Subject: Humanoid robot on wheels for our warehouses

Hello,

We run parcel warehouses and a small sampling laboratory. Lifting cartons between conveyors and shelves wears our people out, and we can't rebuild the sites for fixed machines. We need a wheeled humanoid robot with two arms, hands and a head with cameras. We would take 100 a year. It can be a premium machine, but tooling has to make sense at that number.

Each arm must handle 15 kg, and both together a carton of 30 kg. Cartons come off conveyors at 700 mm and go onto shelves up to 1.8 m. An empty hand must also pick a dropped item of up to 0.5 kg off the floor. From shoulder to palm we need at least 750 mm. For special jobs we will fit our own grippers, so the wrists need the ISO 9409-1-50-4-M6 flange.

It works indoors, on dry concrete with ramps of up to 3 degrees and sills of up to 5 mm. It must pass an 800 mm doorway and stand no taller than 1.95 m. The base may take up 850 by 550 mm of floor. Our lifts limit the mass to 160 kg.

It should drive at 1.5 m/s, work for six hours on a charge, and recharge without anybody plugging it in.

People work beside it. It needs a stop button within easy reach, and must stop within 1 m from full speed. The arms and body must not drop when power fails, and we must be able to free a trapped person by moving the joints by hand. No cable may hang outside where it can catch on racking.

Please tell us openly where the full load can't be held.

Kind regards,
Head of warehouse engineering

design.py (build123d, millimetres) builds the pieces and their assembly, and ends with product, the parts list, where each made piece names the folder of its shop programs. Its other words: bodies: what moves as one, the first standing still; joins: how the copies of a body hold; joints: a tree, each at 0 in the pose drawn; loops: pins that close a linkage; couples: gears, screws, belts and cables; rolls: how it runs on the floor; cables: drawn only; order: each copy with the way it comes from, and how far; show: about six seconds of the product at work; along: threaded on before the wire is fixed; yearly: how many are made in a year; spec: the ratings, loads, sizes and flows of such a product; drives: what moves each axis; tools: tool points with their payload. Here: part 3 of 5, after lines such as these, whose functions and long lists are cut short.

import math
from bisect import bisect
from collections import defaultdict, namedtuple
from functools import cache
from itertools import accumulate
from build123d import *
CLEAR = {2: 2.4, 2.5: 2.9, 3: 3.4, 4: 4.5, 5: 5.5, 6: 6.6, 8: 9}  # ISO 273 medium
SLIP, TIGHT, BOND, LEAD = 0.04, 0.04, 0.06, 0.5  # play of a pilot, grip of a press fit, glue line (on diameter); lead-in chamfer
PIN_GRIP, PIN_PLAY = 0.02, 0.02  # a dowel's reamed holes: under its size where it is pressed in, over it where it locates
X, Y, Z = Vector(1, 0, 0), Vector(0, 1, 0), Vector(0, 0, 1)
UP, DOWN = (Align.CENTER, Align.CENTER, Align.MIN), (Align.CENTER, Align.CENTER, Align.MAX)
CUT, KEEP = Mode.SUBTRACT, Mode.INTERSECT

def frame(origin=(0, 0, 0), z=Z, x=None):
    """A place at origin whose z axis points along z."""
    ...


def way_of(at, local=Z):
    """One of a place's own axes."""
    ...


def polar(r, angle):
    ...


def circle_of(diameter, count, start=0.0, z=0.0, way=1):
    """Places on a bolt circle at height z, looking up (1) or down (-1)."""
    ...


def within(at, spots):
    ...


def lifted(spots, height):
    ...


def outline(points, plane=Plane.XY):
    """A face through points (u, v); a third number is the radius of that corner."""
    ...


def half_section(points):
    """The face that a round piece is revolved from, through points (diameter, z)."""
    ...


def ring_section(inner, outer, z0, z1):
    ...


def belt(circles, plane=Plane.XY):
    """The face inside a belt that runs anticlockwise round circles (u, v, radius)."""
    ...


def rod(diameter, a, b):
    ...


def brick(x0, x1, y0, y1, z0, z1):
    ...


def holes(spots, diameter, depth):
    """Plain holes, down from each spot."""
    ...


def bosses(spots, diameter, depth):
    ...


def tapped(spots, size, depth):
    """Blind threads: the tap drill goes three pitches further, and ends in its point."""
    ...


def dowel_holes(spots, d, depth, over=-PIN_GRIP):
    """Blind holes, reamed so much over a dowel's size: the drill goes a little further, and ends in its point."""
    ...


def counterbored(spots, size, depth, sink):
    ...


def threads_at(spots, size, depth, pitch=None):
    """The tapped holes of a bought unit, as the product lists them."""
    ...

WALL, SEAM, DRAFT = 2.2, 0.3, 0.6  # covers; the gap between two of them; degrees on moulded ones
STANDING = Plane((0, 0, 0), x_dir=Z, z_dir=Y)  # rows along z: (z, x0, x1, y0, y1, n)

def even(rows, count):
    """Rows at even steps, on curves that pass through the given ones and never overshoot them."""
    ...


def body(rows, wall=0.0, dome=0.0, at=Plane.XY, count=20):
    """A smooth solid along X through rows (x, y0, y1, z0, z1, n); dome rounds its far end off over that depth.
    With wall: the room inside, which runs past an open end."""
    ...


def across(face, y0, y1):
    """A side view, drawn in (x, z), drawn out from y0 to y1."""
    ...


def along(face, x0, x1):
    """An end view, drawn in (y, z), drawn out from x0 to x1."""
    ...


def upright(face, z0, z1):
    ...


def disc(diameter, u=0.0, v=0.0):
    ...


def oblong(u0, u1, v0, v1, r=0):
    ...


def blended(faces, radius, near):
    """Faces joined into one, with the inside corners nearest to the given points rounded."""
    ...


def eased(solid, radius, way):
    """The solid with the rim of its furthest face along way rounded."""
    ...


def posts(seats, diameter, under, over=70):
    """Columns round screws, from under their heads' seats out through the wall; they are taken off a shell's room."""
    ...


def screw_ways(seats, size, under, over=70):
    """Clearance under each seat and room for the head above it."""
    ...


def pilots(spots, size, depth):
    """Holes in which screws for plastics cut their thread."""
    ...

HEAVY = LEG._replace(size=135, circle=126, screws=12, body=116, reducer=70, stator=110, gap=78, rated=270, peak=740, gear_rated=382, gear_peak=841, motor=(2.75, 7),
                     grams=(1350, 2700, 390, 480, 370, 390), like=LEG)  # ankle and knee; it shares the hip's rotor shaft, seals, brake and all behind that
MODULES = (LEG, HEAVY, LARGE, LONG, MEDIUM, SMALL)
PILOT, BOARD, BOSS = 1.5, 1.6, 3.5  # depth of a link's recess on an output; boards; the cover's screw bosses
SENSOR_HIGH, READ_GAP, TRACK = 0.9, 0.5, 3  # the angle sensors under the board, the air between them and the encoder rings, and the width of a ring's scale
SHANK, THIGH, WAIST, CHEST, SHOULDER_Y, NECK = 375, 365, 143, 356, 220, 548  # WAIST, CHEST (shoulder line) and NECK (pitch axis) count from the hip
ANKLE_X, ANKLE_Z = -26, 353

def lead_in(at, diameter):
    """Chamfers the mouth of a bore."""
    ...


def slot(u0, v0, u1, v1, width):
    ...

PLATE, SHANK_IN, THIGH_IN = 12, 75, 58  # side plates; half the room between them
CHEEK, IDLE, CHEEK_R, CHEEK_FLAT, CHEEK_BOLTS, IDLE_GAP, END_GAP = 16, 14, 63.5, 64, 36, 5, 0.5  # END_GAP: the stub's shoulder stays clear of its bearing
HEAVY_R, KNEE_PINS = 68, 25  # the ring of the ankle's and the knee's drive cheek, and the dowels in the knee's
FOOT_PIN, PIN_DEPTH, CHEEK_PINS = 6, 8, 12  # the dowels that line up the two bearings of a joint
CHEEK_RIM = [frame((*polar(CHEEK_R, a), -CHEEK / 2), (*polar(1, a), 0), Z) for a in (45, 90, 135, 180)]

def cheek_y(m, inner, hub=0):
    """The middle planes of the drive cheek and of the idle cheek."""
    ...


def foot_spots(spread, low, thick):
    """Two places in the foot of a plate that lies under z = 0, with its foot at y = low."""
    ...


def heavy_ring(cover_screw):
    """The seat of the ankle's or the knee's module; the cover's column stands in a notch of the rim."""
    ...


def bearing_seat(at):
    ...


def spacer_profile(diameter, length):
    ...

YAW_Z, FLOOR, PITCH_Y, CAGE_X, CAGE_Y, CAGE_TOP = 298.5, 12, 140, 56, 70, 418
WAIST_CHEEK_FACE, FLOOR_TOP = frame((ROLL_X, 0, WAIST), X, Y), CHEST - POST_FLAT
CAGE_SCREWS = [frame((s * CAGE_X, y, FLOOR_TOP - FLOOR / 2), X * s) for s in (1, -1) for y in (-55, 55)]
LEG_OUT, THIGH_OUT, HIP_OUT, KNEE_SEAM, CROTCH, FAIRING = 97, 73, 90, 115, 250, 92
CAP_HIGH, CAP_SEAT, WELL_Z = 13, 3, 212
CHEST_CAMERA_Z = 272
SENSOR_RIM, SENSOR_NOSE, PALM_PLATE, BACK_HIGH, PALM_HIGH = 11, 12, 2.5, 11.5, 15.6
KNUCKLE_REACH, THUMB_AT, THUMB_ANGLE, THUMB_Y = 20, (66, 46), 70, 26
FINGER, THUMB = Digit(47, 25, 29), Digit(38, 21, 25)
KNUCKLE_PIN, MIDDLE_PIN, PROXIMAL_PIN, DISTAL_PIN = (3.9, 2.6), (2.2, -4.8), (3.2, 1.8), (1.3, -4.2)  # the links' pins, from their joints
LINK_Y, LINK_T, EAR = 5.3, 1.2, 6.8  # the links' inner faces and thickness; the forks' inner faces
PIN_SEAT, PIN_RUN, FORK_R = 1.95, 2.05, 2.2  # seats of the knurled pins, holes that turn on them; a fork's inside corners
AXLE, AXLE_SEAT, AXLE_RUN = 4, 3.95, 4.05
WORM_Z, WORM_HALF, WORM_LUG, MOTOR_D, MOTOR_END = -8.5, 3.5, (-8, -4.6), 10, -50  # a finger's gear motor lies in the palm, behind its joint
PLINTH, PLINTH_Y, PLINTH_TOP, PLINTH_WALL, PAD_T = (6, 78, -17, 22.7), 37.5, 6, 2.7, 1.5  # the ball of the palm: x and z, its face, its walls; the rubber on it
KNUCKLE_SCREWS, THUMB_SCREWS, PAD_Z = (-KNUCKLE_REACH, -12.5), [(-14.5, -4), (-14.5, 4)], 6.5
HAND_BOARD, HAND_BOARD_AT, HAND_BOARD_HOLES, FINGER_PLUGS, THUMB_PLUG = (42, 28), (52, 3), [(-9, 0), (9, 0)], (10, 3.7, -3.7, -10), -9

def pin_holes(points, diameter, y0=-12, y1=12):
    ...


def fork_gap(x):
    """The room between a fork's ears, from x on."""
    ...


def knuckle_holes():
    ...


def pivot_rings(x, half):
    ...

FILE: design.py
@cache
def make_knuckle():
    """Its ears bear the finger's axle, and the pin that holds the gear motor against turning."""
    side = blended([belt([(0, 0, 7.5), (-10, 8, 1), (-11, PALM_PLATE + 1.2, 1), (*WORM_LUG, 2.5)]), oblong(-30, -10, PALM_PLATE, 9)], FORK_R, [(-11.8, PALM_PLATE)])
    with BuildPart() as part:
        add(across(side, -10, 10))
        add(upright(belt([(-KNUCKLE_REACH, 0, 8.5), (-12, -7, 3), (9, -9, 1), (9, 9, 1), (-12, 7, 3)]), -10, 10), mode=KEEP)
        add([fork_gap(-8.5), brick(-30, 0, -EAR, EAR, -10, PALM_PLATE)], mode=CUT)
        counterbored([Pos(x, 0, 9) for x in KNUCKLE_SCREWS], 2.5, 9 - PALM_PLATE, 1.5)
        knuckle_holes()
    return part.part

@cache
def make_thumb_knuckle(side):
    foot = side * (THUMB_Y - PALM_PLATE)
    with BuildPart() as part:
        add(across(belt([(0, 0, 7.5), (-17, 4.5, 3), (-17, -4.5, 3)]), -10, 10))
        add(across(oblong(-20, -9.6, -7.5, 7.5, 3), foot, side * 10))
        add([fork_gap(-8.6), brick(-30, 0, -EAR, EAR, -10, -2.4)], mode=CUT)
        tapped([frame((x, foot, z), Y * side) for x, z in THUMB_SCREWS], 2.5, 6)
        knuckle_holes()
    return part.part


@cache
def make_proximal(d):
    """A channel, open toward the palm. Its root is a fork round the worm wheel's case, fast on the axle; the first link runs inside it."""
    root, far, gap, back = 12, d.first + 8, WORM_HALF + 0.2, 5.1
    plan = outline([(-8, 0.3 - EAR), (root, 0.3 - EAR, FORK_R), (root, -10, 1), (far, -10), (far, 10), (root, 10, 1), (root, LINK_Y - 0.2, FORK_R), (-8, LINK_Y - 0.2)])
    ball = [(d.first - 4, 7.5, 20), (root + 2, 10, 8), (4, 7.5, 4)] if d is THUMB else []
    with BuildPart() as part:
        add(across(outline([(-7.5, -7.5, 7.4), (5, -7.5, 3), (11, -3.5, FORK_R), (18, -PAD_Z, 3), (d.first + 7.3, -PAD_Z, 6), (d.first + 7.3, 7.5, 7), *ball, (-7.5, 7.5, 7.4)]), -10, 10))
        add(upright(plan, -12, 12), mode=KEEP)
        add([upright(oblong(-20, 7.8, -gap, gap, FORK_R), -12, 12), fork_gap(d.first - 9)], mode=CUT)
        add([brick(0, d.first, -gap, gap, -10, back), brick(root - FORK_R, d.first, 0, EAR, -10, back), brick(root - FORK_R, root + FORK_R, 0, 11, -10, back)], mode=CUT)
        pin_holes([(0, 0)], AXLE_SEAT)
        pin_holes([(d.first, 0)], PIN_SEAT)
        pin_holes([(d.first + PROXIMAL_PIN[0], PROXIMAL_PIN[1])], PIN_SEAT, -12, 0)
        if d is THUMB:
            pivot_rings(d.first, 10)
        else:
            add(upright(oblong(root + 2, d.first - 12, -7.5, 7.5, FORK_R), 7.2, 8), mode=CUT)  # the panel on its back
    return part.part


@cache
def make_finger_pad(d):
    """Closes the channel, and grips."""
    with BuildPart() as part:
        add(upright(oblong(19, d.first - 8, -9.5, 9.5, 2), -PAD_Z - PAD_T, -PAD_Z))
    return part.part


@cache
def make_middle(d):
    """Its back reaches over the links to both sides."""
    side = belt([(0, 0, 7.2), (d.second, 0, 6)])
    with BuildPart() as part:
        add(across(side, 0.2 - LINK_Y, LINK_Y - 0.2))
        add([across(side & oblong(8.2, d.second - 7.2, 5.1, 9), -8.5, 8.5), rod(9, (d.second, 0, 0), (d.second, EAR - 0.2, 0))])
        pin_holes([(0, 0), (d.second, 0)], PIN_RUN)
        pin_holes([MIDDLE_PIN], PIN_SEAT)
        if d is FINGER:
            add(upright(oblong(9.5, 30, -4.5, 4.5, 1.8) - oblong(11.2, 31, -2.8, 2.8, 0.5), 5.7, 9), mode=CUT)  # the groove round the tongue on its back
    return part.part


@cache
def make_distal(d):
    with BuildPart() as part:
        add(across(belt([(0, 0, 6.3), (d.tip - 4.6, -0.5, 4.6)]), -9, 9))
        add(upright(outline([(-7, -8.7), (10, -8.7, 20), (d.tip, -7.2, 6), (d.tip, 7.2, 6), (10, 8.7, 20), (-7, 8.7)]), -7, 7), mode=KEEP)
        add(fork_gap(7.2 - 40), mode=CUT)
        if d is THUMB:
            add(across(slot(d.tip - 12.5, -0.5, d.tip - 4.6, -0.5, 2.7), -10, 10), mode=CUT)
            pivot_rings(0, 8.7)
        pin_holes([(0, 0)], PIN_SEAT)
        pin_holes([DISTAL_PIN], PIN_SEAT, -12, 0)
    return part.part


def link_ends(d, second):
    """The pins of the crossed link that bends the second joint with the first, or the third with the second."""
    ends = ((d.first, PROXIMAL_PIN), (d.first + d.second, DISTAL_PIN)) if second else ((0, KNUCKLE_PIN), (d.first, MIDDLE_PIN))
    return [Vector(joint + x, 0, z) for joint, (x, z) in ends]


def link_length(d, second):
    a, b = link_ends(d, second)
    return (b - a).length


@cache
def make_finger_link(d, second):
    length = link_length(d, second)
    with BuildPart() as part:
        with BuildSketch():
            with Locations((0, 0), (length, 0)):
                Circle(2.2)
            with Locations((length / 2, 0)):
                Rectangle(length, 2)
            with Locations((0, 0), (length, 0)):
                Circle(1.025, mode=CUT)
        extrude(amount=LINK_T)
    return part.part


@cache
def make_finger_motor():
    """Coreless motor, planetary gearhead (0.07 N m rated, 0.14 peak) and a worm of module 0.5 that locks itself. The wheel's clutch gives way at 2 N m, before teeth, links or pins do."""
    with BuildPart() as part:
        add([rod(14.6, (0, -WORM_HALF, 0), (0, WORM_HALF, 0)), across(oblong(-10, 4.5, WORM_Z - WORM_HALF, -2.6, 2), -WORM_HALF, WORM_HALF), rod(MOTOR_D, (-9.5, 0, WORM_Z), (MOTOR_END, 0, WORM_Z))])
        pin_holes([(0, 0)], 7.05)
        pin_holes([WORM_LUG], PIN_SEAT)
    return part.part


@cache
def make_finger_hub():
    with BuildPart() as part:
        add(rod(7, (0, -WORM_HALF, 0), (0, WORM_HALF, 0)))
        pin_holes([(0, 0)], AXLE_SEAT)
    return part.part


@cache
def make_finger_shaft():
    with BuildPart() as part:
        add(rod(AXLE, (0, -10, 0), (0, 10, 0)))  # knurled between its journals; drawn plain
    return part.part


# ---------------------------------------------------------------- head and neck (the head's origin is on its pitch axis)
HEAD_X, HEAD_SEAM, EAR_X, EAR_Y, EAR_D = 10, 46, 7, 95, 67
HEAD_ROWS = [(z, HEAD_X - r, HEAD_X + r, -r, r, 2.7) for z, r in ((-29, 56), (-26, 68), (-20, 77), (-7, 86), (10, 92.5), (35, 96), (55, 94), (75, 86), (91, 71), (101, 50), (105, 22))]
SERVO_D, SERVO_LONG, SERVO_OUT, SERVO_BACK = 46, 48, circle_of(24, 4, 45), circle_of(34, 4, 45, way=-1)
CARRIER_Y, CARRIER_X, NECK_D = 33, 62, 69
BENT, BEND = 3, 4  # bent sheet, and its inside radius
CROWN_SCREWS, BROW_SCREWS = [(x, s * y) for s in (1, -1) for x, y in ((-66, 40), (-36, 58))], [(62, s * 58) for s in (1, -1)]
HEAD_SEATS = [frame((x, s * (CARRIER_Y + 3), 33), Y * s) for s, xs in ((1, (17, 30)), (-1, (-7, 21))) for x in xs]
EAR_SCREWS = [frame((EAR_X, s * EAR_Y, HEAD_SEAM - 27), Y * s) for s in (1, -1)]
CAMERAS = {"Stereo camera": (90, 25, 30, 54), "Depth camera": (74, 20, 24, 86)}  # width, height, depth; height in the head


@cache
def head_solid(t):
    """The head's outside, less a wall t."""
    ears = rod(EAR_D - 2 * t - 0.5, (EAR_X, t - EAR_Y, HEAD_SEAM), (EAR_X, EAR_Y - t, HEAD_SEAM))
    pod = eased(along(oblong(t - 44, 44 - t, 68 + t, 102 - t, 10 - t), 30, 89 - t), 4 - t, X)
    middle = (HEAD_ROWS[0][0] + HEAD_ROWS[-1][0]) / 2
    skull = body([(z + t * (middle - z) / (middle - HEAD_ROWS[0][0]), x0 + t, x1 - t, y0 + t, y1 - t, n) for z, x0, x1, y0, y1, n in HEAD_ROWS], at=STANDING, count=24)
    return skull.fuse(ears, pod).cut(*(rod(EAR_D + 1, (EAR_X, s * (EAR_Y - t), HEAD_SEAM), (EAR_X, s * 110, HEAD_SEAM)) for s in (1, -1)))


def above_seam(gap):
    return across(outline([(-120, HEAD_SEAM + gap), (70 + gap, HEAD_SEAM + gap), (72 + gap, HEAD_SEAM - 10 + gap), (130, HEAD_SEAM - 10 + gap), (130, 130), (-120, 130)]), -120, 120)


def head_columns(points):
    return [rod(9, (x, y, -40), (x, y, 120)) for x, y in points]


@cache
def make_chin_shell():
    lug = blended([disc(28, 0, -33), oblong(-34, 34, -29, -20)], 12, [(s * 13.5, -29) for s in (1, -1)])
    with BuildPart() as part:
        add(head_solid(0))
        add(head_solid(2.4).cut(*head_columns(CROWN_SCREWS + BROW_SCREWS), *posts(HEAD_SEATS, 10, 3), *posts(EAR_SCREWS, 8, 9)), mode=CUT)
        add([above_seam(0), upright(oblong(-65, 65, -37, 37, 14), -40, 10)], mode=CUT)
        add([across(lug, s * 37, s * 40) for s in (1, -1)])
        screw_ways(HEAD_SEATS, 3, 3)
        pilots(EAR_SCREWS, 2.9, 8)
        pilots([Pos(x, y, HEAD_SEAM) for x, y in CROWN_SCREWS], 2.9, 10)
        screw_ways([frame((x, y, HEAD_SEAM - 4), -Z) for x, y in BROW_SCREWS], 2.9, 4, 90)
    return part.part


@cache
def make_crown_shell():
    with BuildPart() as part:
        add(head_solid(0))
        add(head_solid(2.4).cut(*head_columns(CROWN_SCREWS)), mode=CUT)
        add(brick(-120, EAR_X + 4, -120, 120, HEAD_SEAM, 130), mode=KEEP)
        screw_ways([Pos(x, y, HEAD_SEAM + 4) for x, y in CROWN_SCREWS], 2.9, 4)
    return part.part


@cache
def make_brow_shell():
    with BuildPart() as part:
        add(head_solid(0))
        add(head_solid(2.4).cut(*head_columns(BROW_SCREWS)), mode=CUT)
        add(above_seam(0) & brick(EAR_X + 4 + SEAM, 130, -120, 120, 0, 130), mode=KEEP)
        pilots([frame((x, y, HEAD_SEAM), -Z) for x, y in BROW_SCREWS], 2.9, 10)
        for wide, high, deep, z in CAMERAS.values():  # windows
            add(along(oblong(-wide / 2 - 1, wide / 2 + 1, z - high / 2 - 1, z + high / 2 + 1, high / 2), CARRIER_X + 12, 130), mode=CUT)
    return part.part


@cache
def make_ear_disc():
    with BuildPart() as part:
        revolve(half_section([(0, 0), (EAR_D, 0), (EAR_D, 2.5, 1), (EAR_D - 16, 7, 3), (0, 7)]), Axis.Z)
        revolve(half_section([(0, 0), (44, 0), (44, 5), (0, 5)]), Axis.Z, mode=CUT)
        screw_ways([Pos(0, -27, 2)], 2.9, 2, 8)
    return part.part


NECK_FOOT = CAGE_TOP + SERVO_LONG - NECK  # the yaw output's face, from the pitch axis
NECK_WALL = SERVO_LONG + BENT - CARRIER_Y  # the face of the neck bracket that the pitch servo is screwed to
NECK_WAYS = [Pos(0, 0, NECK_FOOT + BENT), *(frame((0, NECK_WALL + BENT, z), Y) for z in (0, -31))]
NECK_SEATS = [frame((x, NECK_WALL + BENT + 3, -46), Y) for x in (-9, 9)]


@cache
def make_neck_sleeve():
    rows = [(z, -r, r, -r, r, 2) for z, r in ((-69.5, 36.5), (-55, NECK_D / 2), (-40, NECK_D / 2), (-25, 35))]
    with BuildPart() as part:
        add(body(rows, at=STANDING, count=6))
        add(body(rows, 2, at=STANDING, count=6).cut(*posts(NECK_SEATS, 10, 3)), mode=CUT)
        screw_ways(NECK_SEATS, 3, 3)
    return part.part


@cache
def make_neck_servo():
    """Its output face is at z = 0."""
    with BuildPart() as part:
        revolve(half_section([(32.2, -1), (SERVO_D, -1), (SERVO_D, -SERVO_LONG), (9, -SERVO_LONG), (9, -9.1), (32.2, -9.1)]), Axis.Z)
        holes(lifted(SERVO_BACK, SERVO_LONG), 3, 7)
    return part.part


@cache
def make_neck_servo_output():
    with BuildPart() as part:
        revolve(ring_section(9, 32, -9, 0), Axis.Z)
        holes(SERVO_OUT, 3, 7)
    return part.part


def folded(points):
    """A strip of sheet along points that give its outer face, with the metal on the left."""
    path = [Vector(*p) for p in points]
    lefts = [Z.cross((b - a).normalized()) * BENT for a, b in zip(path, path[1:])]
    inner = [p + (a if a == b else a + b) for p, a, b in zip(path, lefts[:1] + lefts, lefts + lefts[-1:])]
    bent = lambda line, r: [(p.X, p.Y, r if 0 < k < len(line) - 1 else 0) for k, p in enumerate(line)]
    return outline(bent(path, BEND + BENT) + bent(inner, BEND)[::-1])


NECK_FOLD = [(-16, NECK_FOOT), (NECK_WALL + BENT, NECK_FOOT), (NECK_WALL + BENT, 0)]
CARRIER_FOLD = [(-17, -CARRIER_Y), (CARRIER_X, -CARRIER_Y), (CARRIER_X, CARRIER_Y), (11, CARRIER_Y)]


@cache
def make_neck_bracket():
    outer = NECK_WALL + BENT
    with BuildPart() as part:
        add(along(folded(NECK_FOLD), -20, 20))
        add(across(disc(42), NECK_WALL, outer))
        holes(lifted(SERVO_OUT, NECK_FOOT + BENT), CLEAR[3], BENT)
        holes(within(frame((0, outer, 0), Y), circle_of(34, 4, 45)), CLEAR[3], BENT)
        holes(NECK_WAYS, 10, BENT)
        holes(lifted(NECK_SEATS, -3), 3, BENT)  # M3
    return part.part


def camera_screws(name):
    return [frame((CARRIER_X, y, CAMERAS[name][3]), X) for y in (-15, 15)]


@cache
def make_camera_carrier():
    with BuildPart() as part:
        add(upright(folded(CARRIER_FOLD), 26, 64))
        add([brick(CARRIER_X - BENT, CARRIER_X, -23, 23, 60, 92), across(disc(34).fuse(oblong(-17, 17, 0, 30)).clean().faces()[0], -CARRIER_Y, BENT - CARRIER_Y)])
        holes(within(frame((0, -CARRIER_Y, 0), -Y), SERVO_OUT), CLEAR[3], BENT)
        holes([frame((0, -CARRIER_Y, 0), -Y)], 10, BENT)
        holes(lifted(HEAD_SEATS, -3) + [s for name in CAMERAS for s in camera_screws(name)], 3, BENT)  # M3
    return part.part


@cache
def make_camera(name):
    """Looks along +z."""
    wide, high, deep, _ = CAMERAS[name]
    with BuildPart() as part:
        add(upright(oblong(-wide / 2, wide / 2, -high / 2, high / 2, high / 2 - 1), 0, deep))
        holes([Pos(x, 0, deep) for x in (-0.36 * wide, 0, 0.36 * wide)], 0.5 * high, 1.5)
        counterbored([Pos(x, 0, deep) for x in (-15, 15)], 3, deep, deep - 7)
    return part.part


# ---------------------------------------------------------------- base
REAR, FRONT, HALF, REAR_R, FRONT_R, HEM, SKIRT = -321, 434, 230, 95, 100, 36, 3
WHEEL_X, WHEEL_D, WHEEL_Y, WHEEL_WIDE, ARCH_R = 334, 200, 248, 44, 104
CASTER_X, CASTER_Y, CASTER_D, CASTER_WHEEL, CASTER_TRAIL = -236, 136, 134, 46, 22
CASTER_TRAVEL, DRUM_RIM = 4, 17  # the spring's travel; the guard's rigid drum ends this far above the floor
SOFT_HEM, SOFT_TOP, SOFT_WALL = CASTER_TRAVEL + 2, 40, 1  # the guard's rubber skirt
BED, BED_TOP, DECK, DECK_TOP, DECK_POST_D = 56, 66, 180, 184, 14
CROWN = [(-335, 236, 232), (-280, 260, 241), (-200, 286, 247), (-135, 301, 251), (-96, 301, 252), (-66, 278, 252), (-26, 267, 252), (14, 278, 252), (46, 301, 253), (90, 301, 253),
         (185, 286, 251), (320, 256, 240), (448, 223, 220)]  # x, height in the middle and at the sides; it dips under the ankle's caps
HOOD_RIM, HOOD_WALL, HOOD_SEAM, WELL = 203, 3, -28, (-135, 410, 102)
SKIRT_TOP = [(REAR, 228), (30, 246), (WHEEL_X, 230)]
REAR_SEAM, SKIRT_START = 26, 26.2  # degrees round the rear corner
REAR_NOTCH, SKIRT_Z = -284, 44  # where the rear panel's roof ends; height of the hem's screws
REAR_LIP = 1.5  # the switch panel's slope ends in an upright lip
LIDAR_X, VENT_X, SILL_Z, SILL_HALF = 366, -195, 218, 62
WELL_SCREWS = [(x, s * 85) for x in (-108, 90, 300) for s in (1, -1)]
HOOD_SCREWS = {"Rear": (-268, 178), "Middle": (-52, 206), "Front": (330, 188)}
DECK_POSTS = [(x, s * y) for x, y in ((-290, 70), (-212, 205), (210, 192), (396, 80)) for s in (1, -1)]  # with a skirt off, a pack slides out between them
SLOPE_AT = frame((REAR, 0, 168), (-math.cos(math.radians(25)), 0, math.sin(math.radians(25))), -Y)
PANEL_AT, CONTACT_Z = SLOPE_AT * Pos(0, 32, -7), (80, 120)
AXLE_Z, GEAR_FACE, GEAR_OUT, GEAR_BOLTS, HUB_BOLTS = WHEEL_D / 2, 182, 226, circle_of(76, 4, 45), circle_of(37, 6)


def hem_screws(side):
    """Places on the outside of the skirts: three on the side, one on the rear panel, two on the front."""
    u, v = polar(1, 180 - 33)
    corner = frame((REAR + REAR_R + REAR_R * u, side * (HALF - REAR_R + REAR_R * v), SKIRT_Z), (u, side * v, 0), Z)
    flat = [frame((x, side * HALF, SKIRT_Z), Y * side, Z) for x in (-154, 212)]
    return [corner, *flat, frame((REAR, side * 84, SKIRT_Z), -X, Z), frame((FRONT, side * 30, SKIRT_Z), X, Z), frame((FRONT, side * 118, SKIRT_Z), X, Z)]


def plan(inset=0.0):
    rear, front, half = REAR + inset, FRONT - inset, HALF - inset
    return outline([(rear, -half, REAR_R - inset), (front, -half, FRONT_R - inset), (front, half, FRONT_R - inset), (rear, half, REAR_R - inset)])


@cache
def crown(t=0.0):
    """All that lies under the base's top, less a wall t."""
    rows, wires = even([(x, c, e, 0, 0) for x, c, e in CROWN], 50), []
    for k, (x, middle, side, _, _) in enumerate(rows):
        a, b = rows[max(k - 1, 0)], rows[min(k + 1, len(rows) - 1)]
        rise = [(b[i] - a[i]) / (b[0] - a[0]) for i in (1, 2)]
        top, edge = middle - t * math.hypot(1, rise[0]), side - t * math.hypot(1, rise[1], 2 * (middle - side) / HALF)
        edge = top - (top - edge) * (240 / HALF) ** 2
        corners = [(x, 240, edge), (x, 240, 0), (x, -240, 0), (x, -240, edge)]
        wires.append(Wire([Edge.make_bezier(corners[3], (x, 0, 2 * top - edge), corners[0]), *(Edge.make_line(p, q) for p, q in zip(corners, corners[1:]))]))
    return Solid.make_loft(wires)


@cache
def hood(t=0.0):
    """The formed top with its well, less a wall t; its rim tucks inside the skirts."""
    rear, front, half = WELL
    walls = Solid.make_loft([plan(SKIRT + 0.1 + t + lean).outer_wire().moved(Pos(0, 0, z)) for z, lean in ((156, -2), (316, 6))], ruled=True)
    well = Solid.make_loft([oblong(rear - t - lean, front + t + lean, -half - t - lean, half + t + lean, 24 + t + lean).outer_wire().moved(Pos(0, 0, z)) for z, lean in ((WELL_Z - t, -5), (WELL_Z + 110 - t, 1))], ruled=True)
    sill = along(outline([(s * (SILL_HALF + 0.41 * t + rise), SILL_Z - t + rise, (8 + t) * (not rise)) for s, rise in ((-1, 0), (1, 0), (1, 30), (-1, 30))]),
                 LIDAR_X + 20, FRONT + 10)  # the well's front lip dips, so that the lidar sees the floor ahead
    solid = (walls & crown(t)).cut(eased(well, 4 + t, -Z)).cut(sill).solid()
    top = max(solid.faces(), key=lambda f: f.area * (f.center().Z > WELL_Z + 20))
    lip = [e for e in solid.edges() if sill.distance_to(e @ 0.5) < 0.001 and e not in top.edges() and not (e.geom_type == GeomType.LINE and abs(e.tangent_at().X) > 0.99)]
    return solid.fillet(6.5 - t, [*top.edges(), *lip])


@cache
def hood_screw(name, side):
    """The place on the top's outside, square to it."""
    x, y = HOOD_SCREWS[name]
    point, normal = max(hood().find_intersection_points(Axis((x, y, 0), Z)), key=lambda hit: hit[0].Z)
    return frame((x, side * y, point.Z), (normal.X, side * normal.Y, normal.Z))


def rear_zone(grow):
    u, v = polar(1, 180 - REAR_SEAM)
    on = lambda x, s: (x + grow, s * (HALF - REAR_R + (x - REAR - REAR_R) * v / u + grow))
    return outline([(*on(REAR_NOTCH, -1), 8 + grow), (*on(REAR_NOTCH, 1), 8 + grow), on(REAR - 20, 1), on(REAR - 20, -1)])


def hood_openings(front):
    """What the router cuts out of a top cover."""
    fairing = oblong(ANKLE_X - FAIRING + 6, ANKLE_X + FAIRING - 6, -THIGH_OUT + 1, THIGH_OUT - 1, 6)
    return [fairing, disc(68, LIDAR_X, 0)] if front else [fairing, rear_zone(SEAM), slot(VENT_X, -70, VENT_X, 70, 12)]


@cache
def make_top_cover(front):
    with BuildPart() as part:
        add(hood())
        add(hood(HOOD_WALL), mode=CUT)
        add(brick(HOOD_SEAM + SEAM * front, 500 if front else -400, -300, 300, HOOD_RIM, 400), mode=KEEP)
        add([upright(face, 150, 400) for face in hood_openings(front)], mode=CUT)
        holes([Pos(x, y, WELL_Z + 1) for x, y in WELL_SCREWS], CLEAR[4], 6)
        holes([hood_screw(name, s) * Pos(0, 0, 1) for name in HOOD_SCREWS for s in (1, -1)], CLEAR[3], 6)
    return part.part


def post_place(name, side):
    """A cover post stands under its screw, turned so that its top leans toward +x."""
    under = hood_screw(name, side) * Pos(0, 0, -HOOD_WALL - 0.03)
    lean = way_of(under)
    return frame((under.position.X, under.position.Y, DECK_TOP), Z, Vector(lean.X, lean.Y, 0)), under


@cache
def make_cover_post(name):
    foot, under = post_place(name, 1)
    top = foot.inverse() * under
    with BuildPart() as part:
        Cylinder(7, top.position.Z + 10, align=UP)
        split(bisect_by=Plane(top), keep=Keep.BOTTOM)
        pilots([top, frame((0, 0, 0), -Z)], 2.9, 10.5)
    return part.part


def arch(start, angle, depth):
    """The flare round the right wheel."""
    profile = Face(Wire([Edge.make_three_point_arc((ARCH_R + 28, 1.1), (ARCH_R + 12, 4.6), (ARCH_R + 3, 13)),
                         *Wire.make_polygon([(ARCH_R + 3, 13), (ARCH_R, 13), (ARCH_R, -depth), (ARCH_R + 28, -depth), (ARCH_R + 28, 1.1)], close=False).edges()]))
    return frame((WHEEL_X, -HALF, AXLE_Z), -Y, X) * Rot(0, 0, start) * Solid.revolve(Plane.XZ.location * profile, angle, Axis.Z)


def skirt_side():
    """Side view of a skirt."""
    a, b, c = (Vector(*p) for p in SKIRT_TOP)
    return Face(Wire([Edge.make_three_point_arc(a, b, c), *Wire.make_polygon([c, (WHEEL_X, HEM), (REAR, HEM), a], close=False).edges()])) - disc(2 * ARCH_R, WHEEL_X, AXLE_Z)


@cache
def make_side_skirt(side):
    u, v = polar(150, 180 + SKIRT_START)
    centre = (REAR + REAR_R, REAR_R - HALF)
    with BuildPart() as part:
        add(upright(plan() - plan(SKIRT), 0, 300))
        add(upright(outline([centre, (centre[0] + u, centre[1] + v), (-340, -300), (WHEEL_X, -300), (WHEEL_X, centre[1])]), 0, 300), mode=KEEP)
        add(across(skirt_side(), -300, 0), mode=KEEP)
        holes(lifted(hem_screws(-1)[:3], 1), CLEAR[4], 5)
        if side > 0:
            mirror(about=Plane.XZ, mode=Mode.REPLACE)
    return part.part


@cache
def make_wheel_arch(side):
    brow = arch(60, 30, 40) & Solid.make_cone(ARCH_R + 30, ARCH_R + 4, 42, Plane(frame((WHEEL_X, 22 - HALF, AXLE_Z), -Y)))
    with BuildPart() as part:
        add([arch(90, 135, 0), brow.cut(upright(plan(-0.2), 0, 300))])
        add(brick(0, 500, -300, 0, HEM, SKIRT_TOP[2][1] - 0.5), mode=KEEP)
        holes(lifted(hem_screws(-1)[2:3], 15), 9, 16)
        if side > 0:
            mirror(about=Plane.XZ, mode=Mode.REPLACE)
    return part.part


def wheel_way():
    return rod(2 * ARCH_R, (WHEEL_X, -300, AXLE_Z), (WHEEL_X, WHEEL_WIDE + 4 - WHEEL_Y, AXLE_Z))


@cache
def make_front_panel(side):
    top = across(outline([(WHEEL_X + SEAM, HEM), (FRONT + 9, HEM), (FRONT + 9, 216), (WHEEL_X + SEAM, SKIRT_TOP[2][1])]), -300, -SEAM / 2)
    with BuildPart() as part:
        add(upright(plan() - plan(SKIRT), 0, 300))
        add(top, mode=KEEP)
        add(wheel_way(), mode=CUT)
        holes(lifted(hem_screws(-1)[4:], 1), CLEAR[4], 5)
        if side > 0:
            mirror(about=Plane.XZ, mode=Mode.REPLACE)
    return part.part


PANEL_BOLTS = [PANEL_AT * Pos(u, v, 0) for u in (-39, 39) for v in (-21, 21)]


@cache
def make_rear_panel():
    """With the sloping switch panel, and the windows of the charging contacts."""
    slope = lambda t: (SLOPE_AT * rod(1800 + 2 * t, (0, -60, 900), (0, 120, 900))) & brick(REAR - 50, REAR_NOTCH - REAR_LIP + t, -HALF, HALF, 0, 350)
    solid = lambda t: (upright(plan(t), HEM - t, 300) & crown(t)).cut(slope(t))
    with BuildPart() as part:
        add(solid(0))
        add(solid(SKIRT).cut(PANEL_AT * brick(-48, 48, -30, 30, -7, 20), *(brick(REAR, REAR + 9, -46, 46, z - 13.7, z + 16) for z in CONTACT_Z)), mode=CUT)
        add(upright(rear_zone(0), 0, 300), mode=KEEP)
        add([PANEL_AT * upright(oblong(-45, 45, -27, 27, 3), 0, 30), *(PANEL_AT * upright(oblong(-35, u, -v, v, 3), -9, 1) for u, v in ((35, 22), (43, 17.7)))], mode=CUT)
        pilots(PANEL_BOLTS, 2.2, 8)
        for z in CONTACT_Z:
            add(along(oblong(-42, 42, z - 12, z + 12, 1.5), REAR - 1, REAR + 6), mode=CUT)
            holes([frame((REAR + 6, y, z), -X) for y in (-25, 25)], CLEAR[3], 3)
            holes([frame((REAR + 6, 0, z), -X)], 8, 3)
        holes(lifted([hem_screws(s)[3] for s in (1, -1)], 1), CLEAR[4], 5)
    return part.part


SWITCH_AT, SOCKETS_AT = (8, 3), [(-23, 12), (-23, -10)]
RELEASES = {"Release button": (33, 8), "Tow switch": (33, -9)}  # they lift the joints' and the wheels' brakes without drive power


@cache
def make_switch_plate():
    with BuildPart() as part:
        with BuildSketch():
            RectangleRounded(89, 53, 3)
            with Locations(SWITCH_AT):
                Circle(22.3 / 2, mode=CUT)
            with Locations(*SOCKETS_AT, *RELEASES.values()):
                Circle(6.1, mode=CUT)
            with GridLocations(78, 42, 2, 2):
                Circle(1.3, mode=CUT)
        extrude(amount=1.5)
    return part.part


@cache
def make_main_switch():
    with BuildPart() as part:
        revolve(half_section([(0, 9), (31, 9, 2), (34, 0), (22, 0), (22, -32), (0, -32)]), Axis.Z)
        add(upright(oblong(-3.5, 3.5, -15, 15, 3), 9, 14))
    return part.part


@cache
def make_panel_socket():
    with BuildPart() as part:
        revolve(half_section([(0, 2), (9, 2), (9, 8), (12, 8), (12, 3), (16, 3), (16, 0), (12, 0), (12, -16), (0, -16)]), Axis.Z)
    return part.part


@cache
def make_release_switch(keyed):
    """A push button that springs back, or a key switch."""
    with BuildPart() as part:
        revolve(half_section([(0, 4.5), (9, 4.5, 0.8), (9, 3), (14, 3, 0.8), (14, 0), (12, 0), (12, -20), (0, -20)]), Axis.Z)
        if keyed:
            add(brick(-0.6, 0.6, -2.5, 2.5, -6, 5), mode=CUT)
    return part.part


@cache
def make_charging_contact():
    with BuildPart() as part:
        add(upright(oblong(-41.5, 41.5, -11.5, 11.5, 1.5), 0, 4.5))
        holes([frame((x, 0, 0), -Z) for x in (-25, 25)], 3, 4)
    return part.part


@cache
def make_stop_button():
    with BuildPart() as part:
        revolve(half_section([(0, 23), (30, 21, 3), (30, 15), (23, 12), (23, 6), (0, 6)]), Axis.Z)
    return part.part


@cache
def make_stop_switch():
    with BuildPart() as part:
        revolve(half_section([(0, 6), (30, 6), (34, 3), (34, 0), (22, 0), (22, -34), (0, -34)]), Axis.Z)
    return part.part


# The frame and all that it carries
BLOCK_Y, BLOCK_TOP = 37, 118  # the terminal block stands between the ankle's posts
# Bought electrics: name: what it is, grams, length, width, height, finish, and its places (x, y, height of the floor, turn)
UNITS = {
    "Battery": ("lithium iron phosphate pack 48 V 20 Ah, 60 A peak, with protection circuit and thermistor", 8500, 360, 120, 108, "blue plastic", [(-5, s * 142, BED_TOP, 0) for s in (1, -1)]),
    "Main fuse": ("three-way fuse block 58 V, with fuses of 60, 30 and 15 A", 150, 70, 26, 30, "black plastic", [(-262, 0, BED_TOP, 90)]),
    "Charging diode": ("ideal diode module 80 V 40 A", 60, 50, 20, 22, "aluminium", [(-292, 0, BED_TOP, 90)]),
    "Contactor": ("DC contactor 48 V 100 A, coil 24 V, with precharge", 420, 52, 44, 60, "black plastic", [(-205, s * 40, BED_TOP, 0) for s in (1, -1)]),
    "Safety relay": ("two-channel safety relay 24 V with test pulses, two instant contacts and two delayed by 1.5 s, 6 A", 220, 100, 24, 88, "yellow plastic", [(-140, 0, BED_TOP, 90)]),
    "Terminal block": ("distribution block with fuses (48 V: 30 and 20 A; 24 V: three of 5 A), return bar and bus coupler", 450, 130, 36, BLOCK_TOP - BED_TOP, "grey plastic", [(-20, BLOCK_Y, BED_TOP, 0)]),
    "Wheel drive": ("two-axis servo drive 48 V 2 x 15 A, 30 A peak, with brake chopper, quick-stop input, brake release input and bus terminator", 900, 150, 100, 34, "black anodised aluminium", [(236, 0, BED_TOP, 90)]),
    "Brake resistor": ("brake resistor 5 ohm 200 W", 380, 110, 36, 20, "aluminium", [(144, 0, BED_TOP, 90)]),
    "Motion controller": ("fanless real-time computer 24 V 25 W, with Wi-Fi, 5G and a stop input", 1100, 150, 84, 46, "black anodised aluminium", [(126, -162, DECK_TOP, 0)]),
    "Converter": ("DC-DC converter 48 V to 24 V 300 W", 700, 150, 84, 40, "aluminium", [(126, 162, DECK_TOP, 0)]),
    "Rescue battery": ("lithium iron phosphate buffer pack 24 V 1.5 Ah, with charger, 5 A fuse, protection circuit and thermistor", 430, 84, 70, 42, "blue plastic", [(-248, -118, DECK_TOP, 90)]),
    "Release relay": ("relay module 24 V, four contacts of 6 A with blocking diodes", 90, 60, 36, 32, "grey plastic", [(-240, 110, DECK_TOP, 90)]),
}
UNIT_LUG, WELL_SPACER, BOARD_SPACER, CAMERA_SPACER, ELBOW_SPACER = 12, (4, 25, 6), (3, 6, 5), (3, 30, 5), (3, 20, 6)  # spacers: thread, height, stud


def unit_places(name):
    return [Pos(x, y, z) * Rot(0, 0, turn) for x, y, z, turn in UNITS[name][6]]


def unit_screws(name):
    return [Pos(s * (UNITS[name][2] + UNIT_LUG) / 2, 0, 0) for s in (1, -1)]


@cache
def make_unit(name):
    long, wide, high = UNITS[name][2:5]
    with BuildPart() as part:
        add([eased(upright(oblong(-long / 2, long / 2, -wide / 2, wide / 2, 4), 0, high), 2, Z), upright(oblong(-long / 2 - UNIT_LUG, long / 2 + UNIT_LUG, -9, 9, 4), 0, 3)])
        holes(lifted(unit_screws(name), 3), CLEAR[4], 3)
    return part.part


def unit_holes(floor):
    return [at * s for name in UNITS for at in unit_places(name) if abs(at.position.Z - floor) < 1 for s in unit_screws(name)]


def hem_blocks():
    """Behind each skirt screw: x up, z out. In the corners the block's edges bear on the skirt's curve."""
    return [at * Pos(0, 0, -SKIRT - 0.15 * (k == 0)) for s in (1, -1) for k, at in enumerate(hem_screws(s))]


BLOCK_BOLTS = [frame((BED - SKIRT_Z, y, -9.5), X) for y in (-7, 7)]
CASTER_BOLTS, POST_BOLTS, ANKLE_PINS, WHEEL_BOLTS, WHEEL_PINS = circle_of(80, 4, 45), (-85, 0, 85), 68, 50, 39


def hem_bolts():
    return [s for at in hem_blocks() for s in within(at, lifted(BLOCK_BOLTS, BED_TOP - BED))]


def bed_bolts(posts=POST_BOLTS, blocks=WHEEL_BOLTS):
    """Screws from below, into the ankle posts and wheel blocks."""
    return ([frame((ANKLE_X + x, y, BED), -Z) for y in cheek_y(HEAVY, SHANK_IN) for x in posts]
            + [frame((WHEEL_X + x, s * (GEAR_FACE - CHEEK / 2), BED), -Z) for s in (1, -1) for x in (-blocks, blocks)])


# Two scanners hang under the bed and look out below the hem, 30 above the floor; each sees what the castors and wheels hide from the other
SCANNERS = [frame((-272, 0, BED), -Z, X), frame((115, 0, BED), -Z, -X)]
SCANNER_BOLTS, SCANNER_WAY = [Pos(0, y, 0) for y in (-24, 24)], Pos(36, 0, 0)


def wheel_bays(inner, r):
    return [oblong(WHEEL_X - ARCH_R - 2, 500, s * inner, s * 300, r) for s in (1, -1)]


@cache
def make_bed_plate():
    thick = BED_TOP - BED
    with BuildPart() as part:
        add(upright(plan(SKIRT + 1).cut(*wheel_bays(GEAR_FACE, 8)), BED, BED_TOP))
        holes(bed_bolts(), CLEAR[8], thick)
        holes(bed_bolts((-ANKLE_PINS, ANKLE_PINS), WHEEL_PINS), FOOT_PIN + PIN_PLAY, thick)
        holes([frame((x, y, BED), -Z) for x, y in DECK_POSTS] + [Pos(CASTER_X, s * CASTER_Y, BED_TOP) * b for s in (1, -1) for b in CASTER_BOLTS], CLEAR[6], thick)
        holes(hem_bolts(), CLEAR[4], thick)
        holes(unit_holes(BED_TOP), 4, thick)  # M4
        for at in SCANNERS:
            holes(within(at, SCANNER_BOLTS), 3, thick)  # M3
            holes([at * SCANNER_WAY], BUSHES["Bed bush"][0], thick)
    return part.part


LIDAR_BOLTS = [Pos(LIDAR_X + x, y, DECK) * Rot(180, 0, 0) for x in (-18, 18) for y in (-18, 18)]


def deck_windows():
    return [oblong(ANKLE_X - 90, ANKLE_X + 90, -45, 74, 8), oblong(REAR, -150, -52, 52, 12), oblong(110, 280, -60, 60, 12), *(oblong(-205, 24, s * 105, s * 185, 12) for s in (1, -1))]


@cache
def make_deck():
    with BuildPart() as part:
        add(upright(plan(SKIRT + 0.5).cut(*wheel_bays(WHEEL_Y - WHEEL_WIDE - 4, 8), oblong(REAR - 20, -299, -185, 185, 8), *deck_windows()), DECK, DECK_TOP))
        holes([Pos(x, y, DECK_TOP) for x, y in DECK_POSTS], CLEAR[6], 4)
        holes([Pos(x, y, DECK_TOP) for x, y in WELL_SCREWS] + unit_holes(DECK_TOP), 4, 4)  # M4
        holes([post_place(name, s)[0] for name in HOOD_SCREWS for s in (1, -1)] + LIDAR_BOLTS, CLEAR[3], 4)
    return part.part


@cache
def make_deck_post():
    with BuildPart() as part:
        revolve(half_section(spacer_profile(DECK_POST_D, DECK - BED_TOP)), Axis.Z)
        tapped([Pos(0, 0, DECK - BED_TOP), frame((0, 0, 0), -Z)], 6, 14)
    return part.part


@cache
def make_standoff(d, high, stud):
    """Hexagon spacer with a stud below and a thread above."""
    with BuildPart() as part:
        with BuildSketch():
            RegularPolygon({2.5: 5, 3: 5.5, 4: 7}[d] / 2, 6, major_radius=False)
        extrude(amount=high)
        bosses([Location()], d, stud)
        holes([Pos(0, 0, high)], d, min(high - 1, 2.5 * d))
    return part.part


@cache
def make_board_washer():
    with BuildPart() as part:
        revolve(ring_section(2.7, 5, 0, 2), Axis.Z)
    return part.part


BUSHES = {"Bed bush": (10, BED_TOP - BED), "Neck bush": (10, 3), "Palm bush": (8, 6)}


@cache
def make_cable_bush(name):
    d, length = BUSHES[name]
    with BuildPart() as part:
        revolve(half_section([(d - 1.6, 0, 0.4), (d - BOND, 0), (d - BOND, -length), (d - 1.6, -length, 0.4)]), Axis.Z)
    return part.part


@cache
def make_panel_nut(d):
    with BuildPart() as part:
        with BuildSketch():
            RegularPolygon(d / 2 + 2, 6, major_radius=False)
            Circle(d / 2, mode=CUT)
        extrude(amount=3)
    return part.part

@cache
def make_hem_block():
    with BuildPart() as part:
        add(along(outline([(-12, -14.5, 1), (12, -14.5, 1), (12, -2, 1), (5, 0), (-5, 0), (-12, -2, 1)]), -6, BED - SKIRT_Z))
        holes([Location()], 4, 14.5)  # M4
        holes(BLOCK_BOLTS, 4, 18)  # M4
    return part.part


def ankle_post_outline(r):
    low = BED_TOP - ANKLE_Z
    return belt([(0, 0, r), (-96, low + 4, 4), (96, low + 4, 4)]) - outline([(-62, low + 36, 12), (62, low + 36, 12), (38, -84, 12), (-38, -84, 12)])


@cache
def make_ankle_post(drive):
    """Drawn like the cheeks: the ankle's axis is z, the foot is on -y."""
    thick = CHEEK if drive else IDLE
    with BuildPart() as part:
        extrude(ankle_post_outline(HEAVY_R if drive else CHEEK_R), thick, dir=-Z)
        if drive:
            heavy_ring(CHEEK_RIM[1])
        else:
            bearing_seat(Location())
            tapped([Pos(0, 0, (CHEEK - IDLE) / 2) * CHEEK_RIM[1]], 3, 7)
        tapped([frame((x, BED_TOP - ANKLE_Z, -thick / 2), -Y) for x in POST_BOLTS], 8, 19)
        dowel_holes(foot_spots(ANKLE_PINS, BED_TOP - ANKLE_Z, thick), FOOT_PIN, PIN_DEPTH)
    return part.part


@cache
def make_wheel_block():
    low = BED_TOP - AXLE_Z
    with BuildPart() as part:
        extrude(outline([(-60, low, 2), (60, low, 2), (60, low + 22, 10), (26, 47, 20), (-26, 47, 20), (-60, low + 22, 10)]), CHEEK, dir=-Z)
        holes([Location()], 62, CHEEK)
        lead_in(Location(), 62)
        holes(GEAR_BOLTS, 6, CHEEK)  # M6
        tapped(foot_spots(WHEEL_BOLTS, low, CHEEK), 8, 17)
        dowel_holes(foot_spots(WHEEL_PINS, low, CHEEK), FOOT_PIN, PIN_DEPTH)
    return part.part


@cache
def make_wheel_motor():
    """Its flange lies on z = 0."""
    nose = GEAR_OUT - GEAR_FACE
    with BuildPart() as part:
        revolve(half_section([(0, -126), (58, -126), (60, -124), (60, -18), (62 - SLIP, -18), (62 - SLIP, 0), (90, 0), (90, 8), (64, 8), (64, nose - 3), (50.2, nose - 3), (50.2, nose - 16.1), (0, nose - 16.1)]), Axis.Z)
        holes(lifted(GEAR_BOLTS, 8), CLEAR[6], 8)
    return part.part


@cache
def make_wheel_motor_flange():
    nose = GEAR_OUT - GEAR_FACE
    with BuildPart() as part:
        add(rod(50 - SLIP, (0, 0, nose - 16), (0, 0, nose)))
        holes(lifted(HUB_BOLTS, nose), 5, 12)
    return part.part


@cache
def make_drive_wheel():
    """Its outer face is z = 0."""
    hub = GEAR_OUT - WHEEL_Y
    with BuildPart() as part:
        revolve(half_section([(0, 0), (74, 0), (76, -0.6), (WHEEL_D, -0.6, 5), (WHEEL_D, -WHEEL_WIDE, 5), (160, -WHEEL_WIDE), (160, -9), (64, -9), (60, hub - 2), (50, hub - 2), (50, hub), (0, hub)]), Axis.Z)
        counterbored(HUB_BOLTS, 5, -hub, 5)
    return part.part


@cache
def make_caster_plate():
    """With the drum that guards the wheels, rebated for its skirt."""
    seat = CASTER_D - 2 * SOFT_WALL
    with BuildPart() as part:
        revolve(half_section([(0, BED), (CASTER_D, BED), (CASTER_D, SOFT_TOP), (seat, SOFT_TOP), (seat, DRUM_RIM, 1), (CASTER_D - 6, DRUM_RIM),
                              (CASTER_D - 6, BED - 8), (30.1, BED - 8), (30.1, BED - 3), (0, BED - 3)]), Axis.Z)
        holes(lifted(CASTER_BOLTS, BED), 6, 8)
    return part.part


@cache
def make_caster_skirt():
    """Comes bonded to the drum. Below the rim it hangs free, sweeps litter aside and folds over a sill."""
    with BuildPart() as part:
        revolve(ring_section(CASTER_D - 2 * SOFT_WALL, CASTER_D, SOFT_HEM, SOFT_TOP), Axis.Z)
    return part.part


@cache
def make_caster_fork():
    with BuildPart() as part:
        add([rod(30, (0, 0, BED - 3.05), (0, 0, BED - 9.5)), across(belt([(0, 40, 7), (-CASTER_TRAIL, CASTER_WHEEL / 2, 10)]), -7, 7)])
        add(rod(10.1, (-CASTER_TRAIL, -8, CASTER_WHEEL / 2), (-CASTER_TRAIL, 8, CASTER_WHEEL / 2)), mode=CUT)
    return part.part


@cache
def make_caster_wheels():
    with BuildPart() as part:
        revolve(half_section([(0, -32), (CASTER_WHEEL, -32, 3), (CASTER_WHEEL, -7.3, 3), (10, -7.3), (10, 7.3), (CASTER_WHEEL, 7.3, 3), (CASTER_WHEEL, 32, 3), (0, 32)]), Axis.Z)
    return part.part


@cache
def make_lidar():
    with BuildPart() as part:
        revolve(half_section([(0, 0), (65, 0), (65, 34), (50, 36), (50, 56, 18), (0, 56)]), Axis.Z)
        holes([frame((x, y, 0), -Z) for x in (-18, 18) for y in (-18, 18)], 3, 7)
    return part.part


@cache
def make_floor_scanner():
    with BuildPart() as part:
        add([upright(oblong(-19, 19, -19, 19, 5), 0, 20), upright(oblong(-5, 5, -29, 29, 4), 0, 3), eased(rod(35, (0, 0, 20), (0, 0, 33)), 2, Z)])
        holes(lifted(SCANNER_BOLTS, 3), CLEAR[3], 3)
    return part.part


# ---------------------------------------------------------------- electrics in the chest
CAGE_LOW, COMPUTER_Z = FLOOR_TOP - FLOOR, 350
CAGE_FOLD, CAGE_TIES = [(CAGE_X + BENT, CAGE_LOW), (CAGE_X + BENT, CAGE_TOP), (-52, CAGE_TOP)], [Pos(-41, y, CAGE_TOP) for y in (-50, 50)]
BOARD_WALL_FOLD = [(-32, CAGE_TOP - BENT), (-CAGE_X - BENT, CAGE_TOP - BENT), (-CAGE_X - BENT, CAGE_LOW)]
COMPUTER_BOLTS = [frame((CAGE_X + BENT, y, COMPUTER_Z + z), X) for y in (-58, 58) for z in (-35, 35)]
POWER_BOARD, POWER_BOARD_Z, POWER_BOARD_HOLES = (140, 62), 335, [(-56, 26), (56, 26), (-56, -8), (0, -8), (56, -8)]  # y runs down the board
POWER_PLUGS = {"right arm": -54.5, "neck pitch": -33.5, "neck yaw": -21, "trunk": -7, "services": 10, "computer": 25, "left arm": 54.5}  # along its upper edge
ARM_STOP_PLUG = -11  # on either side edge
CHEST_CAMERA_BOLTS = [frame((CAGE_X + BENT, y, CHEST_CAMERA_Z), X) for y in (-15, 15)]


@cache
def make_chest_cage():
    """Stands on the chest's floor; it carries the neck and the computer."""
    with BuildPart() as part:
        add(across(folded(CAGE_FOLD), -CAGE_Y, CAGE_Y))
        add(brick(CAGE_X, CAGE_X + BENT, -22, 22, CHEST_CAMERA_Z - 8, CAGE_LOW))
        holes(lifted(CAGE_SCREWS[:2], BENT), CLEAR[4], BENT)
        holes(CHEST_CAMERA_BOLTS + COMPUTER_BOLTS, 3, BENT)  # M3
        holes(within(Pos(0, 0, CAGE_TOP), circle_of(34, 4, 45)) + CAGE_TIES, CLEAR[3], BENT)
        holes([Pos(0, 0, CAGE_TOP)], 24, BENT)
        add(along(oblong(-32, 32, 374, 394, 8), 0, 70), mode=CUT)  # the cables' way
    return part.part


@cache
def make_board_wall():
    """Closes the cage at the back, and carries the power board."""
    with BuildPart() as part:
        add(across(folded(BOARD_WALL_FOLD), -CAGE_Y, CAGE_Y))
        holes(lifted(CAGE_SCREWS[2:], BENT), CLEAR[4], BENT)
        holes(lifted(CAGE_TIES, -BENT), 3, BENT)  # M3
        holes([frame((-CAGE_X - BENT, u, POWER_BOARD_Z - v), -X) for u, v in POWER_BOARD_HOLES], 3, BENT)  # M3
        add(along(oblong(-58, 58, 372, 398, 6), -70, 0), mode=CUT)  # the cables' way
    return part.part


@cache
def make_computer():
    """Its back lies on z = 0."""
    with BuildPart() as part:
        add([upright(oblong(-52, 52, -45, 45, 5), 0, 40), upright(oblong(-64, 64, -41, 41, 5), 0, 3)])
        add([brick(x - 2, x + 2, -50, 50, 30, 41) for x in range(-40, 48, 8)], mode=CUT)
        holes([Pos(x, y, 3) for x in (-58, 58) for y in (-35, 35)], CLEAR[3], 3)
    return part.part


@cache
def make_power_board():
    with BuildPart() as part:
        with BuildSketch():
            RectangleRounded(*POWER_BOARD, 1.5)
            with Locations(*POWER_BOARD_HOLES):
                Circle(1.6, mode=CUT)
            with Locations(*[(POWER_PLUGS[name], -25.4) for name in ("right arm", "left arm")]), GridLocations(16.7, 0, 2, 1):
                Circle(1.5, mode=CUT)  # the pegs of Molex Micro-Fit 43650-0800
        extrude(amount=BOARD)
    return part.part


@cache
def make_hand_board():
    with BuildPart() as part:
        with BuildSketch():
            RectangleRounded(*HAND_BOARD, 1)
            with Locations(*HAND_BOARD_HOLES):
                Circle(1.35, mode=CUT)
        extrude(amount=BOARD)
    return part.part


# ---------------------------------------------------------------- the list of pieces, and how copies are placed
pieces, places, bodies = {}, defaultdict(list), defaultdict(list)
joins, joints, couples, loops, drives, cables, order, tools = [], [], [], [], [], [], [], []
WHITE, BLUE, GREY, DARK, BLACK = "#f1f1f3 paint", "#0f4f9e paint", "#77797c paint", "#353638 paint", "#161616 plastic"
ALLOY, HARD, SHEET_ALLOY, NYLON, COVER = "aluminium 6061-T6", "aluminium 7075-T6", "aluminium 5052-H32", "PA12", "PC-ABS"


def made(name, material, finish, folder=None, **more):
    pieces[name] = {"folder": folder or name.lower().replace(" ", "_").replace("-", "_"), "material": material, "finish": finish, **more}


def bought(name, what, finish=None, grams=None, **more):
    pieces[name] = {"bought": what, **({"finish": finish} if finish else {}), **({"grams": round(grams, 1)} if grams else {}), **more}


def panel_thread(d, length):
    return [{"male": True, "d": d, "pitch": 1, "from": (0, 0, 0), "to": (0, 0, -length)}]


def copy_of(name, at, body):
    places[name].append(at)
    bodies[body].append(f"{name}-{len(places[name])}")
    return bodies[body][-1]


def step(steps, copies, way, travel):
    steps.append({"put": list(copies), "from": [round(v, 6) for v in way], "travel": travel})


def fit(steps, name, at, body, come=Z, travel=60):
    """Places one copy, which comes from the direction come of its own axes."""
    step(steps, [new := copy_of(name, at, body)], way_of(at, Vector(come)), travel)
    return new


def fit_all(steps, name, spots, body, come=Z, travel=30):
    return [fit(steps, name, at, body, come, travel) for at in spots]


def fit_group(steps, name, own, way, travel):
    steps.append({"group": name, "steps": own})
    step(steps, ["@" + name], way, travel)


def screws(steps, kind, d, length, spots, body, well=0):
    """Screws with the undersides of their heads on spots, at the bottom of a well so deep; those that go in the same way are one step."""
    size = f"{d:g}x{length:g}" if kind == "Tapping" else f"M{d:g}x{length:g}"
    bought(name := f"{kind} screw {size}", {"Cap": "ISO4762 ", "Button": "ISO7380 ", "Tapping": "TAPPING "}[kind] + size, "blackened steel")
    ways = defaultdict(list)
    for spot in spots:
        ways[tuple(round(v, 5) for v in way_of(spot))].append(copy_of(name, spot, body))
    for way, copies in ways.items():
        step(steps, copies, way, length + well + 2)


def dowel(steps, d, length, at, body, diamond=False):
    if diamond:
        bought(name := f"Diamond pin {d:g}x{length:g}", f"straight diamond locating pin {d:g} x {length:g}, hardened", "steel")
    else:
        bought(name := f"Dowel {d:g}x{length:g}", f"ISO2338 {d:g}x{length:g}")
    return fit(steps, name, at, body, Z, length + 2)


def fit_pinned(steps, name, at, body, spots, depth, come=Y, travel=60, diamond=False):
    """A piece goes in with the dowels that locate it, which are first pressed so deep into its holes at spots.
    diamond: the last is a diamond pin, relieved toward the first, so that the holes' distance may stray."""
    piece = fit(own := [], name, at, body)
    joins.extend([dowel(own, FOOT_PIN, depth + PIN_DEPTH, at * s * Pos(0, 0, -depth), body, diamond and s is spots[-1]), piece, "press"] for s in spots)
    fit_group(steps, f"{piece} with dowels", own, way_of(at, come), travel)


def fit_cheek(steps, name, at, thick, body):
    fit_pinned(steps, name, at, body, foot_spots(CHEEK_PINS, -CHEEK_FLAT, thick), PIN_DEPTH, travel=20)


def bearing(steps, number, at, inner_body, outer_body, come):
    for ring in ("Inner", "Outer"):
        bought(f"{ring} ring {number}", f"BEARING {number}" if number < "6806" else f"ball bearing {number}-2Z", "steel")
    rings = copy_of(f"Inner ring {number}", at, inner_body), copy_of(f"Outer ring {number}", at, outer_body)
    step(steps, rings, way_of(at, come), 40)
    return rings


def hinge(name, on, moves, at, sense=1, span=None, **more):
    joints.append({"name": name, "type": "hinge", "on": on, "moves": moves, "at": tuple(at.position), "axis": tuple(way_of(at) * sense), **({"range": list(span)} if span else {}), **more})


for m in MODULES:
    ring, output, generator, stator, magnets, brake = m.grams
    gear = f"strain wave reducer {m.size} x {m.reducer} mm {m.ratio}:1, {m.gear_rated or m.rated} N m rated, {m.gear_peak} peak, with crossed-roller bearing for {m.tilt} N m"
    motor = f"frameless motor {m.stator} x {m.stack} mm 48 V, {m.motor[0]} N m rated, {m.motor[1]} peak"
    holding = f"spring-applied brake 24 V 5 W, {1.6 * m.peak / m.ratio:.1f} N m"
    bought(f"Reducer ring {m.name}", gear, "steel", ring)
    bought(f"Reducer output {m.name}", gear, "steel", output, threads=threads_at(m.out_holes, m.out_screw, 1.5 * m.out_screw + 3))
    bought(f"Wave generator {m.name}", gear, "steel", generator)
    bought(f"Stator {m.name}", motor, "copper", stator)
    bought(f"Magnet ring {m.name}", motor, "nickel", magnets)
    made(f"Housing {m.name}", ALLOY, "black anodised aluminium", threads=threads_at(lifted(m.tie_holes, -m.reducer - 3), 3, 5) + threads_at(lifted(m.brake_holes, m.back), m.board_screw, m.back - m.rear))
    made(f"Bearing plate {m.name}", ALLOY, "aluminium")
    if m.own_shaft:
        made(f"Rotor shaft {m.name}", "alloy steel 42CrMo4", "steel")
    made(f"Output tube {m.name}", ALLOY, "aluminium")
    if m.like:
        continue
    bought(f"Lip seal {m.name}", f"shaft seal {m.seat}x{m.seal}x4", "black rubber", material="rubber NBR")
    bought(f"Tube seal {m.name}", f"axial lip seal for a {m.tube} mm shaft", "black rubber", material="rubber NBR")
    bought(f"Wave spring {m.name}", f"wave spring washer for bearing {m.bearing}", "blackened steel", material="spring steel", flexible=True)
    bought(f"Brake {m.name}", holding, "blackened steel", 0.9 * brake, threads=threads_at(lifted(m.board_holes, m.end), m.board_screw, m.brake))
    bought(f"Brake disc {m.name}", holding, "steel", 0.1 * brake)
    bought(f"Motor encoder ring {m.name}", f"press-fit magnetic encoder ring {m.motor_track + TRACK} mm, on a steel carrier", "blackened steel", m.tube / 2)
    bought(f"Output encoder ring {m.name}", f"press-fit magnetic encoder ring {m.output_track + TRACK} mm, on a steel carrier", "blackened steel", m.tube / 5)
    made(f"Board carrier {m.name}", NYLON, "grey plastic")
    made(f"Drive board {m.name}", "FR4", "green")
    made(f"Module cover {m.name}", NYLON, "dark grey plastic")


def joint_module(steps, name, m, at, turned, fixed, moving, span, speed, sense=1, carried=False):
    """Builds a module on the bench, puts it into its link's ring at at, and screws it down; its output stands as turned.
    carried: the module rides on the outer link, and its output is screwed to the inner one."""
    own, turning, rotor, out = [], [], name + " rotor", way_of(at)
    kin = m.like or m
    part, shared, tail = (lambda kind: f"{kind} {m.name}"), (lambda kind: f"{kind} {kin.name}"), at * Pos(0, 0, kin.back - m.back)
    housing = fit(own, part("Housing"), at, fixed)
    stator = fit(own, part("Stator"), at, fixed)
    fit(own, shared("Wave spring"), at * Pos(0, 0, -m.rear - m.width - 1), fixed)
    shaft = fit(turning, part("Rotor shaft"), at, rotor) if m.own_shaft else fit(turning, shared("Rotor shaft"), tail, rotor)
    magnets = fit(turning, part("Magnet ring"), at, rotor, -Z)
    front = bearing(turning, m.bearing, at * Pos(0, 0, -m.front - m.width), rotor, fixed, Z)
    rear = bearing(turning, m.bearing, at * Pos(0, 0, -m.rear - m.width), rotor, fixed, -Z)
    plate = fit(sealed := [], part("Bearing plate"), at, fixed)
    seal = fit(sealed, shared("Lip seal"), at * Pos(0, 0, -m.reducer), fixed, -Z, 20)
    fit_group(turning, name + " plate", sealed, out, 30)
    cam = fit(turning, part("Wave generator"), at, rotor, Z, 15)  # pressed on while the shaft stands on its rear end; the reducer slides over it later
    fit_group(own, rotor, turning, out, 70)
    step(own, [copy_of(shared("Brake"), tail, fixed), copy_of(shared("Brake disc"), tail, rotor)], -out, 25)
    screws(own, "Cap", m.board_screw, 12, within(at, lifted(m.brake_holes, m.end - m.board_screw)), fixed)
    motor_ring = fit(own, shared("Motor encoder ring"), tail, rotor, -Z, 15)  # pressed on while the shaft stands on its front end
    fit(own, shared("Tube seal"), at * Pos(0, 0, kin.reducer - m.reducer), moving, Z, 10)
    step(pinned := [], gears := [copy_of(part("Reducer ring"), at, fixed), copy_of(part("Reducer output"), turned, moving)], out, 20)
    pin = dowel(pinned, m.dowel, 2 * m.dowel, turned * m.dowel_hole[0] * Pos(0, 0, -m.dowel - 1), moving)  # pressed in against an anvil in the empty cup
    fit_group(own, name + " reducer", pinned, out, 20)
    screws(own, "Cap", 3, 16, within(at, lifted(m.tie_holes, -m.flange)), fixed)
    tube = fit(own, part("Output tube"), at, moving, Z, m.deck + 8)
    output_ring = fit(own, shared("Output encoder ring"), tail, moving, -Z, 15)
    fit(own, shared("Board carrier"), tail, fixed, -Z, 15)
    fit(own, shared("Drive board"), at * frame((0, 0, -m.deck), -Z), fixed, Z, 15)
    fit(own, shared("Module cover"), tail, fixed, -Z, 15)
    screws(own, "Cap", m.board_screw, 16, within(at, lifted(m.board_holes, m.deck + BOARD + BOSS)), fixed)
    fit_group(steps, name + " module", own, out, 75)
    screws(steps, "Cap", m.screw, 25, within(at, lifted(m.mount_holes, -m.flange)), fixed)
    joins.extend([[stator, housing, "glue"], [magnets, shaft, "glue"], [front[1], plate, "glue"], [tube, gears[1], "glue"], [output_ring, tube, "press"],
                  [seal, plate, "press"], [pin, gears[1], "press"], *([on_shaft, shaft, "press"] for on_shaft in (front[0], rear[0], cam, motor_ring))])
    hinge(name, *((moving, fixed) if carried else (fixed, moving)), at, sense, span)
    hinge(rotor, fixed, rotor, at, -sense if carried else sense)
    couples.append({"follows": rotor, "drive": name, "ratio": -m.ratio, "between": [cam, gears[1]], "unit": True})
    cable(3.5, on(fixed, at, (0, -m.lead_way, -m.coil - m.stack), (0, -m.lead_way, -m.deck)), finish="orange rubber")  # the motor's three phases
    cable(2, on(fixed, at, (*m.brake_lead, -m.end), (*m.brake_lead, -m.deck)), finish="red rubber")  # the brake's two leads
    drives.append({"joint": name, "by": [stator, magnets], "rated": m.rated, "peak": m.peak, "speed": speed, "brake": True})


def output_screws(steps, m, face, grip, length, body):
    screws(steps, "Cap", m.out_screw, length, within(face, lifted(m.out_holes, grip)), body)


SIDES = {-1: "Right", 1: "Left"}
for name in ("Drive post", "Idle post", "Drive cheek", "Knee cheek", "Idle cheek", "Thigh bridge", "Wheel block", "Hem block", "Shank spacer", "Deck post", "Upper arm tube", "Lower arm tube"):
    made(name, ALLOY, "aluminium")
for name in ("Shank plate", "Right thigh plate", "Left thigh plate", "Waist bracket", "Waist cheek", "Shoulder bracket", "Shoulder fork", "Elbow bracket", "Right forearm cheek",
             "Left forearm cheek", "Wrist bracket", "Wrist link", "Palm plate", "Chest floor", "Shoulder post"):
    made(name, HARD, "aluminium")
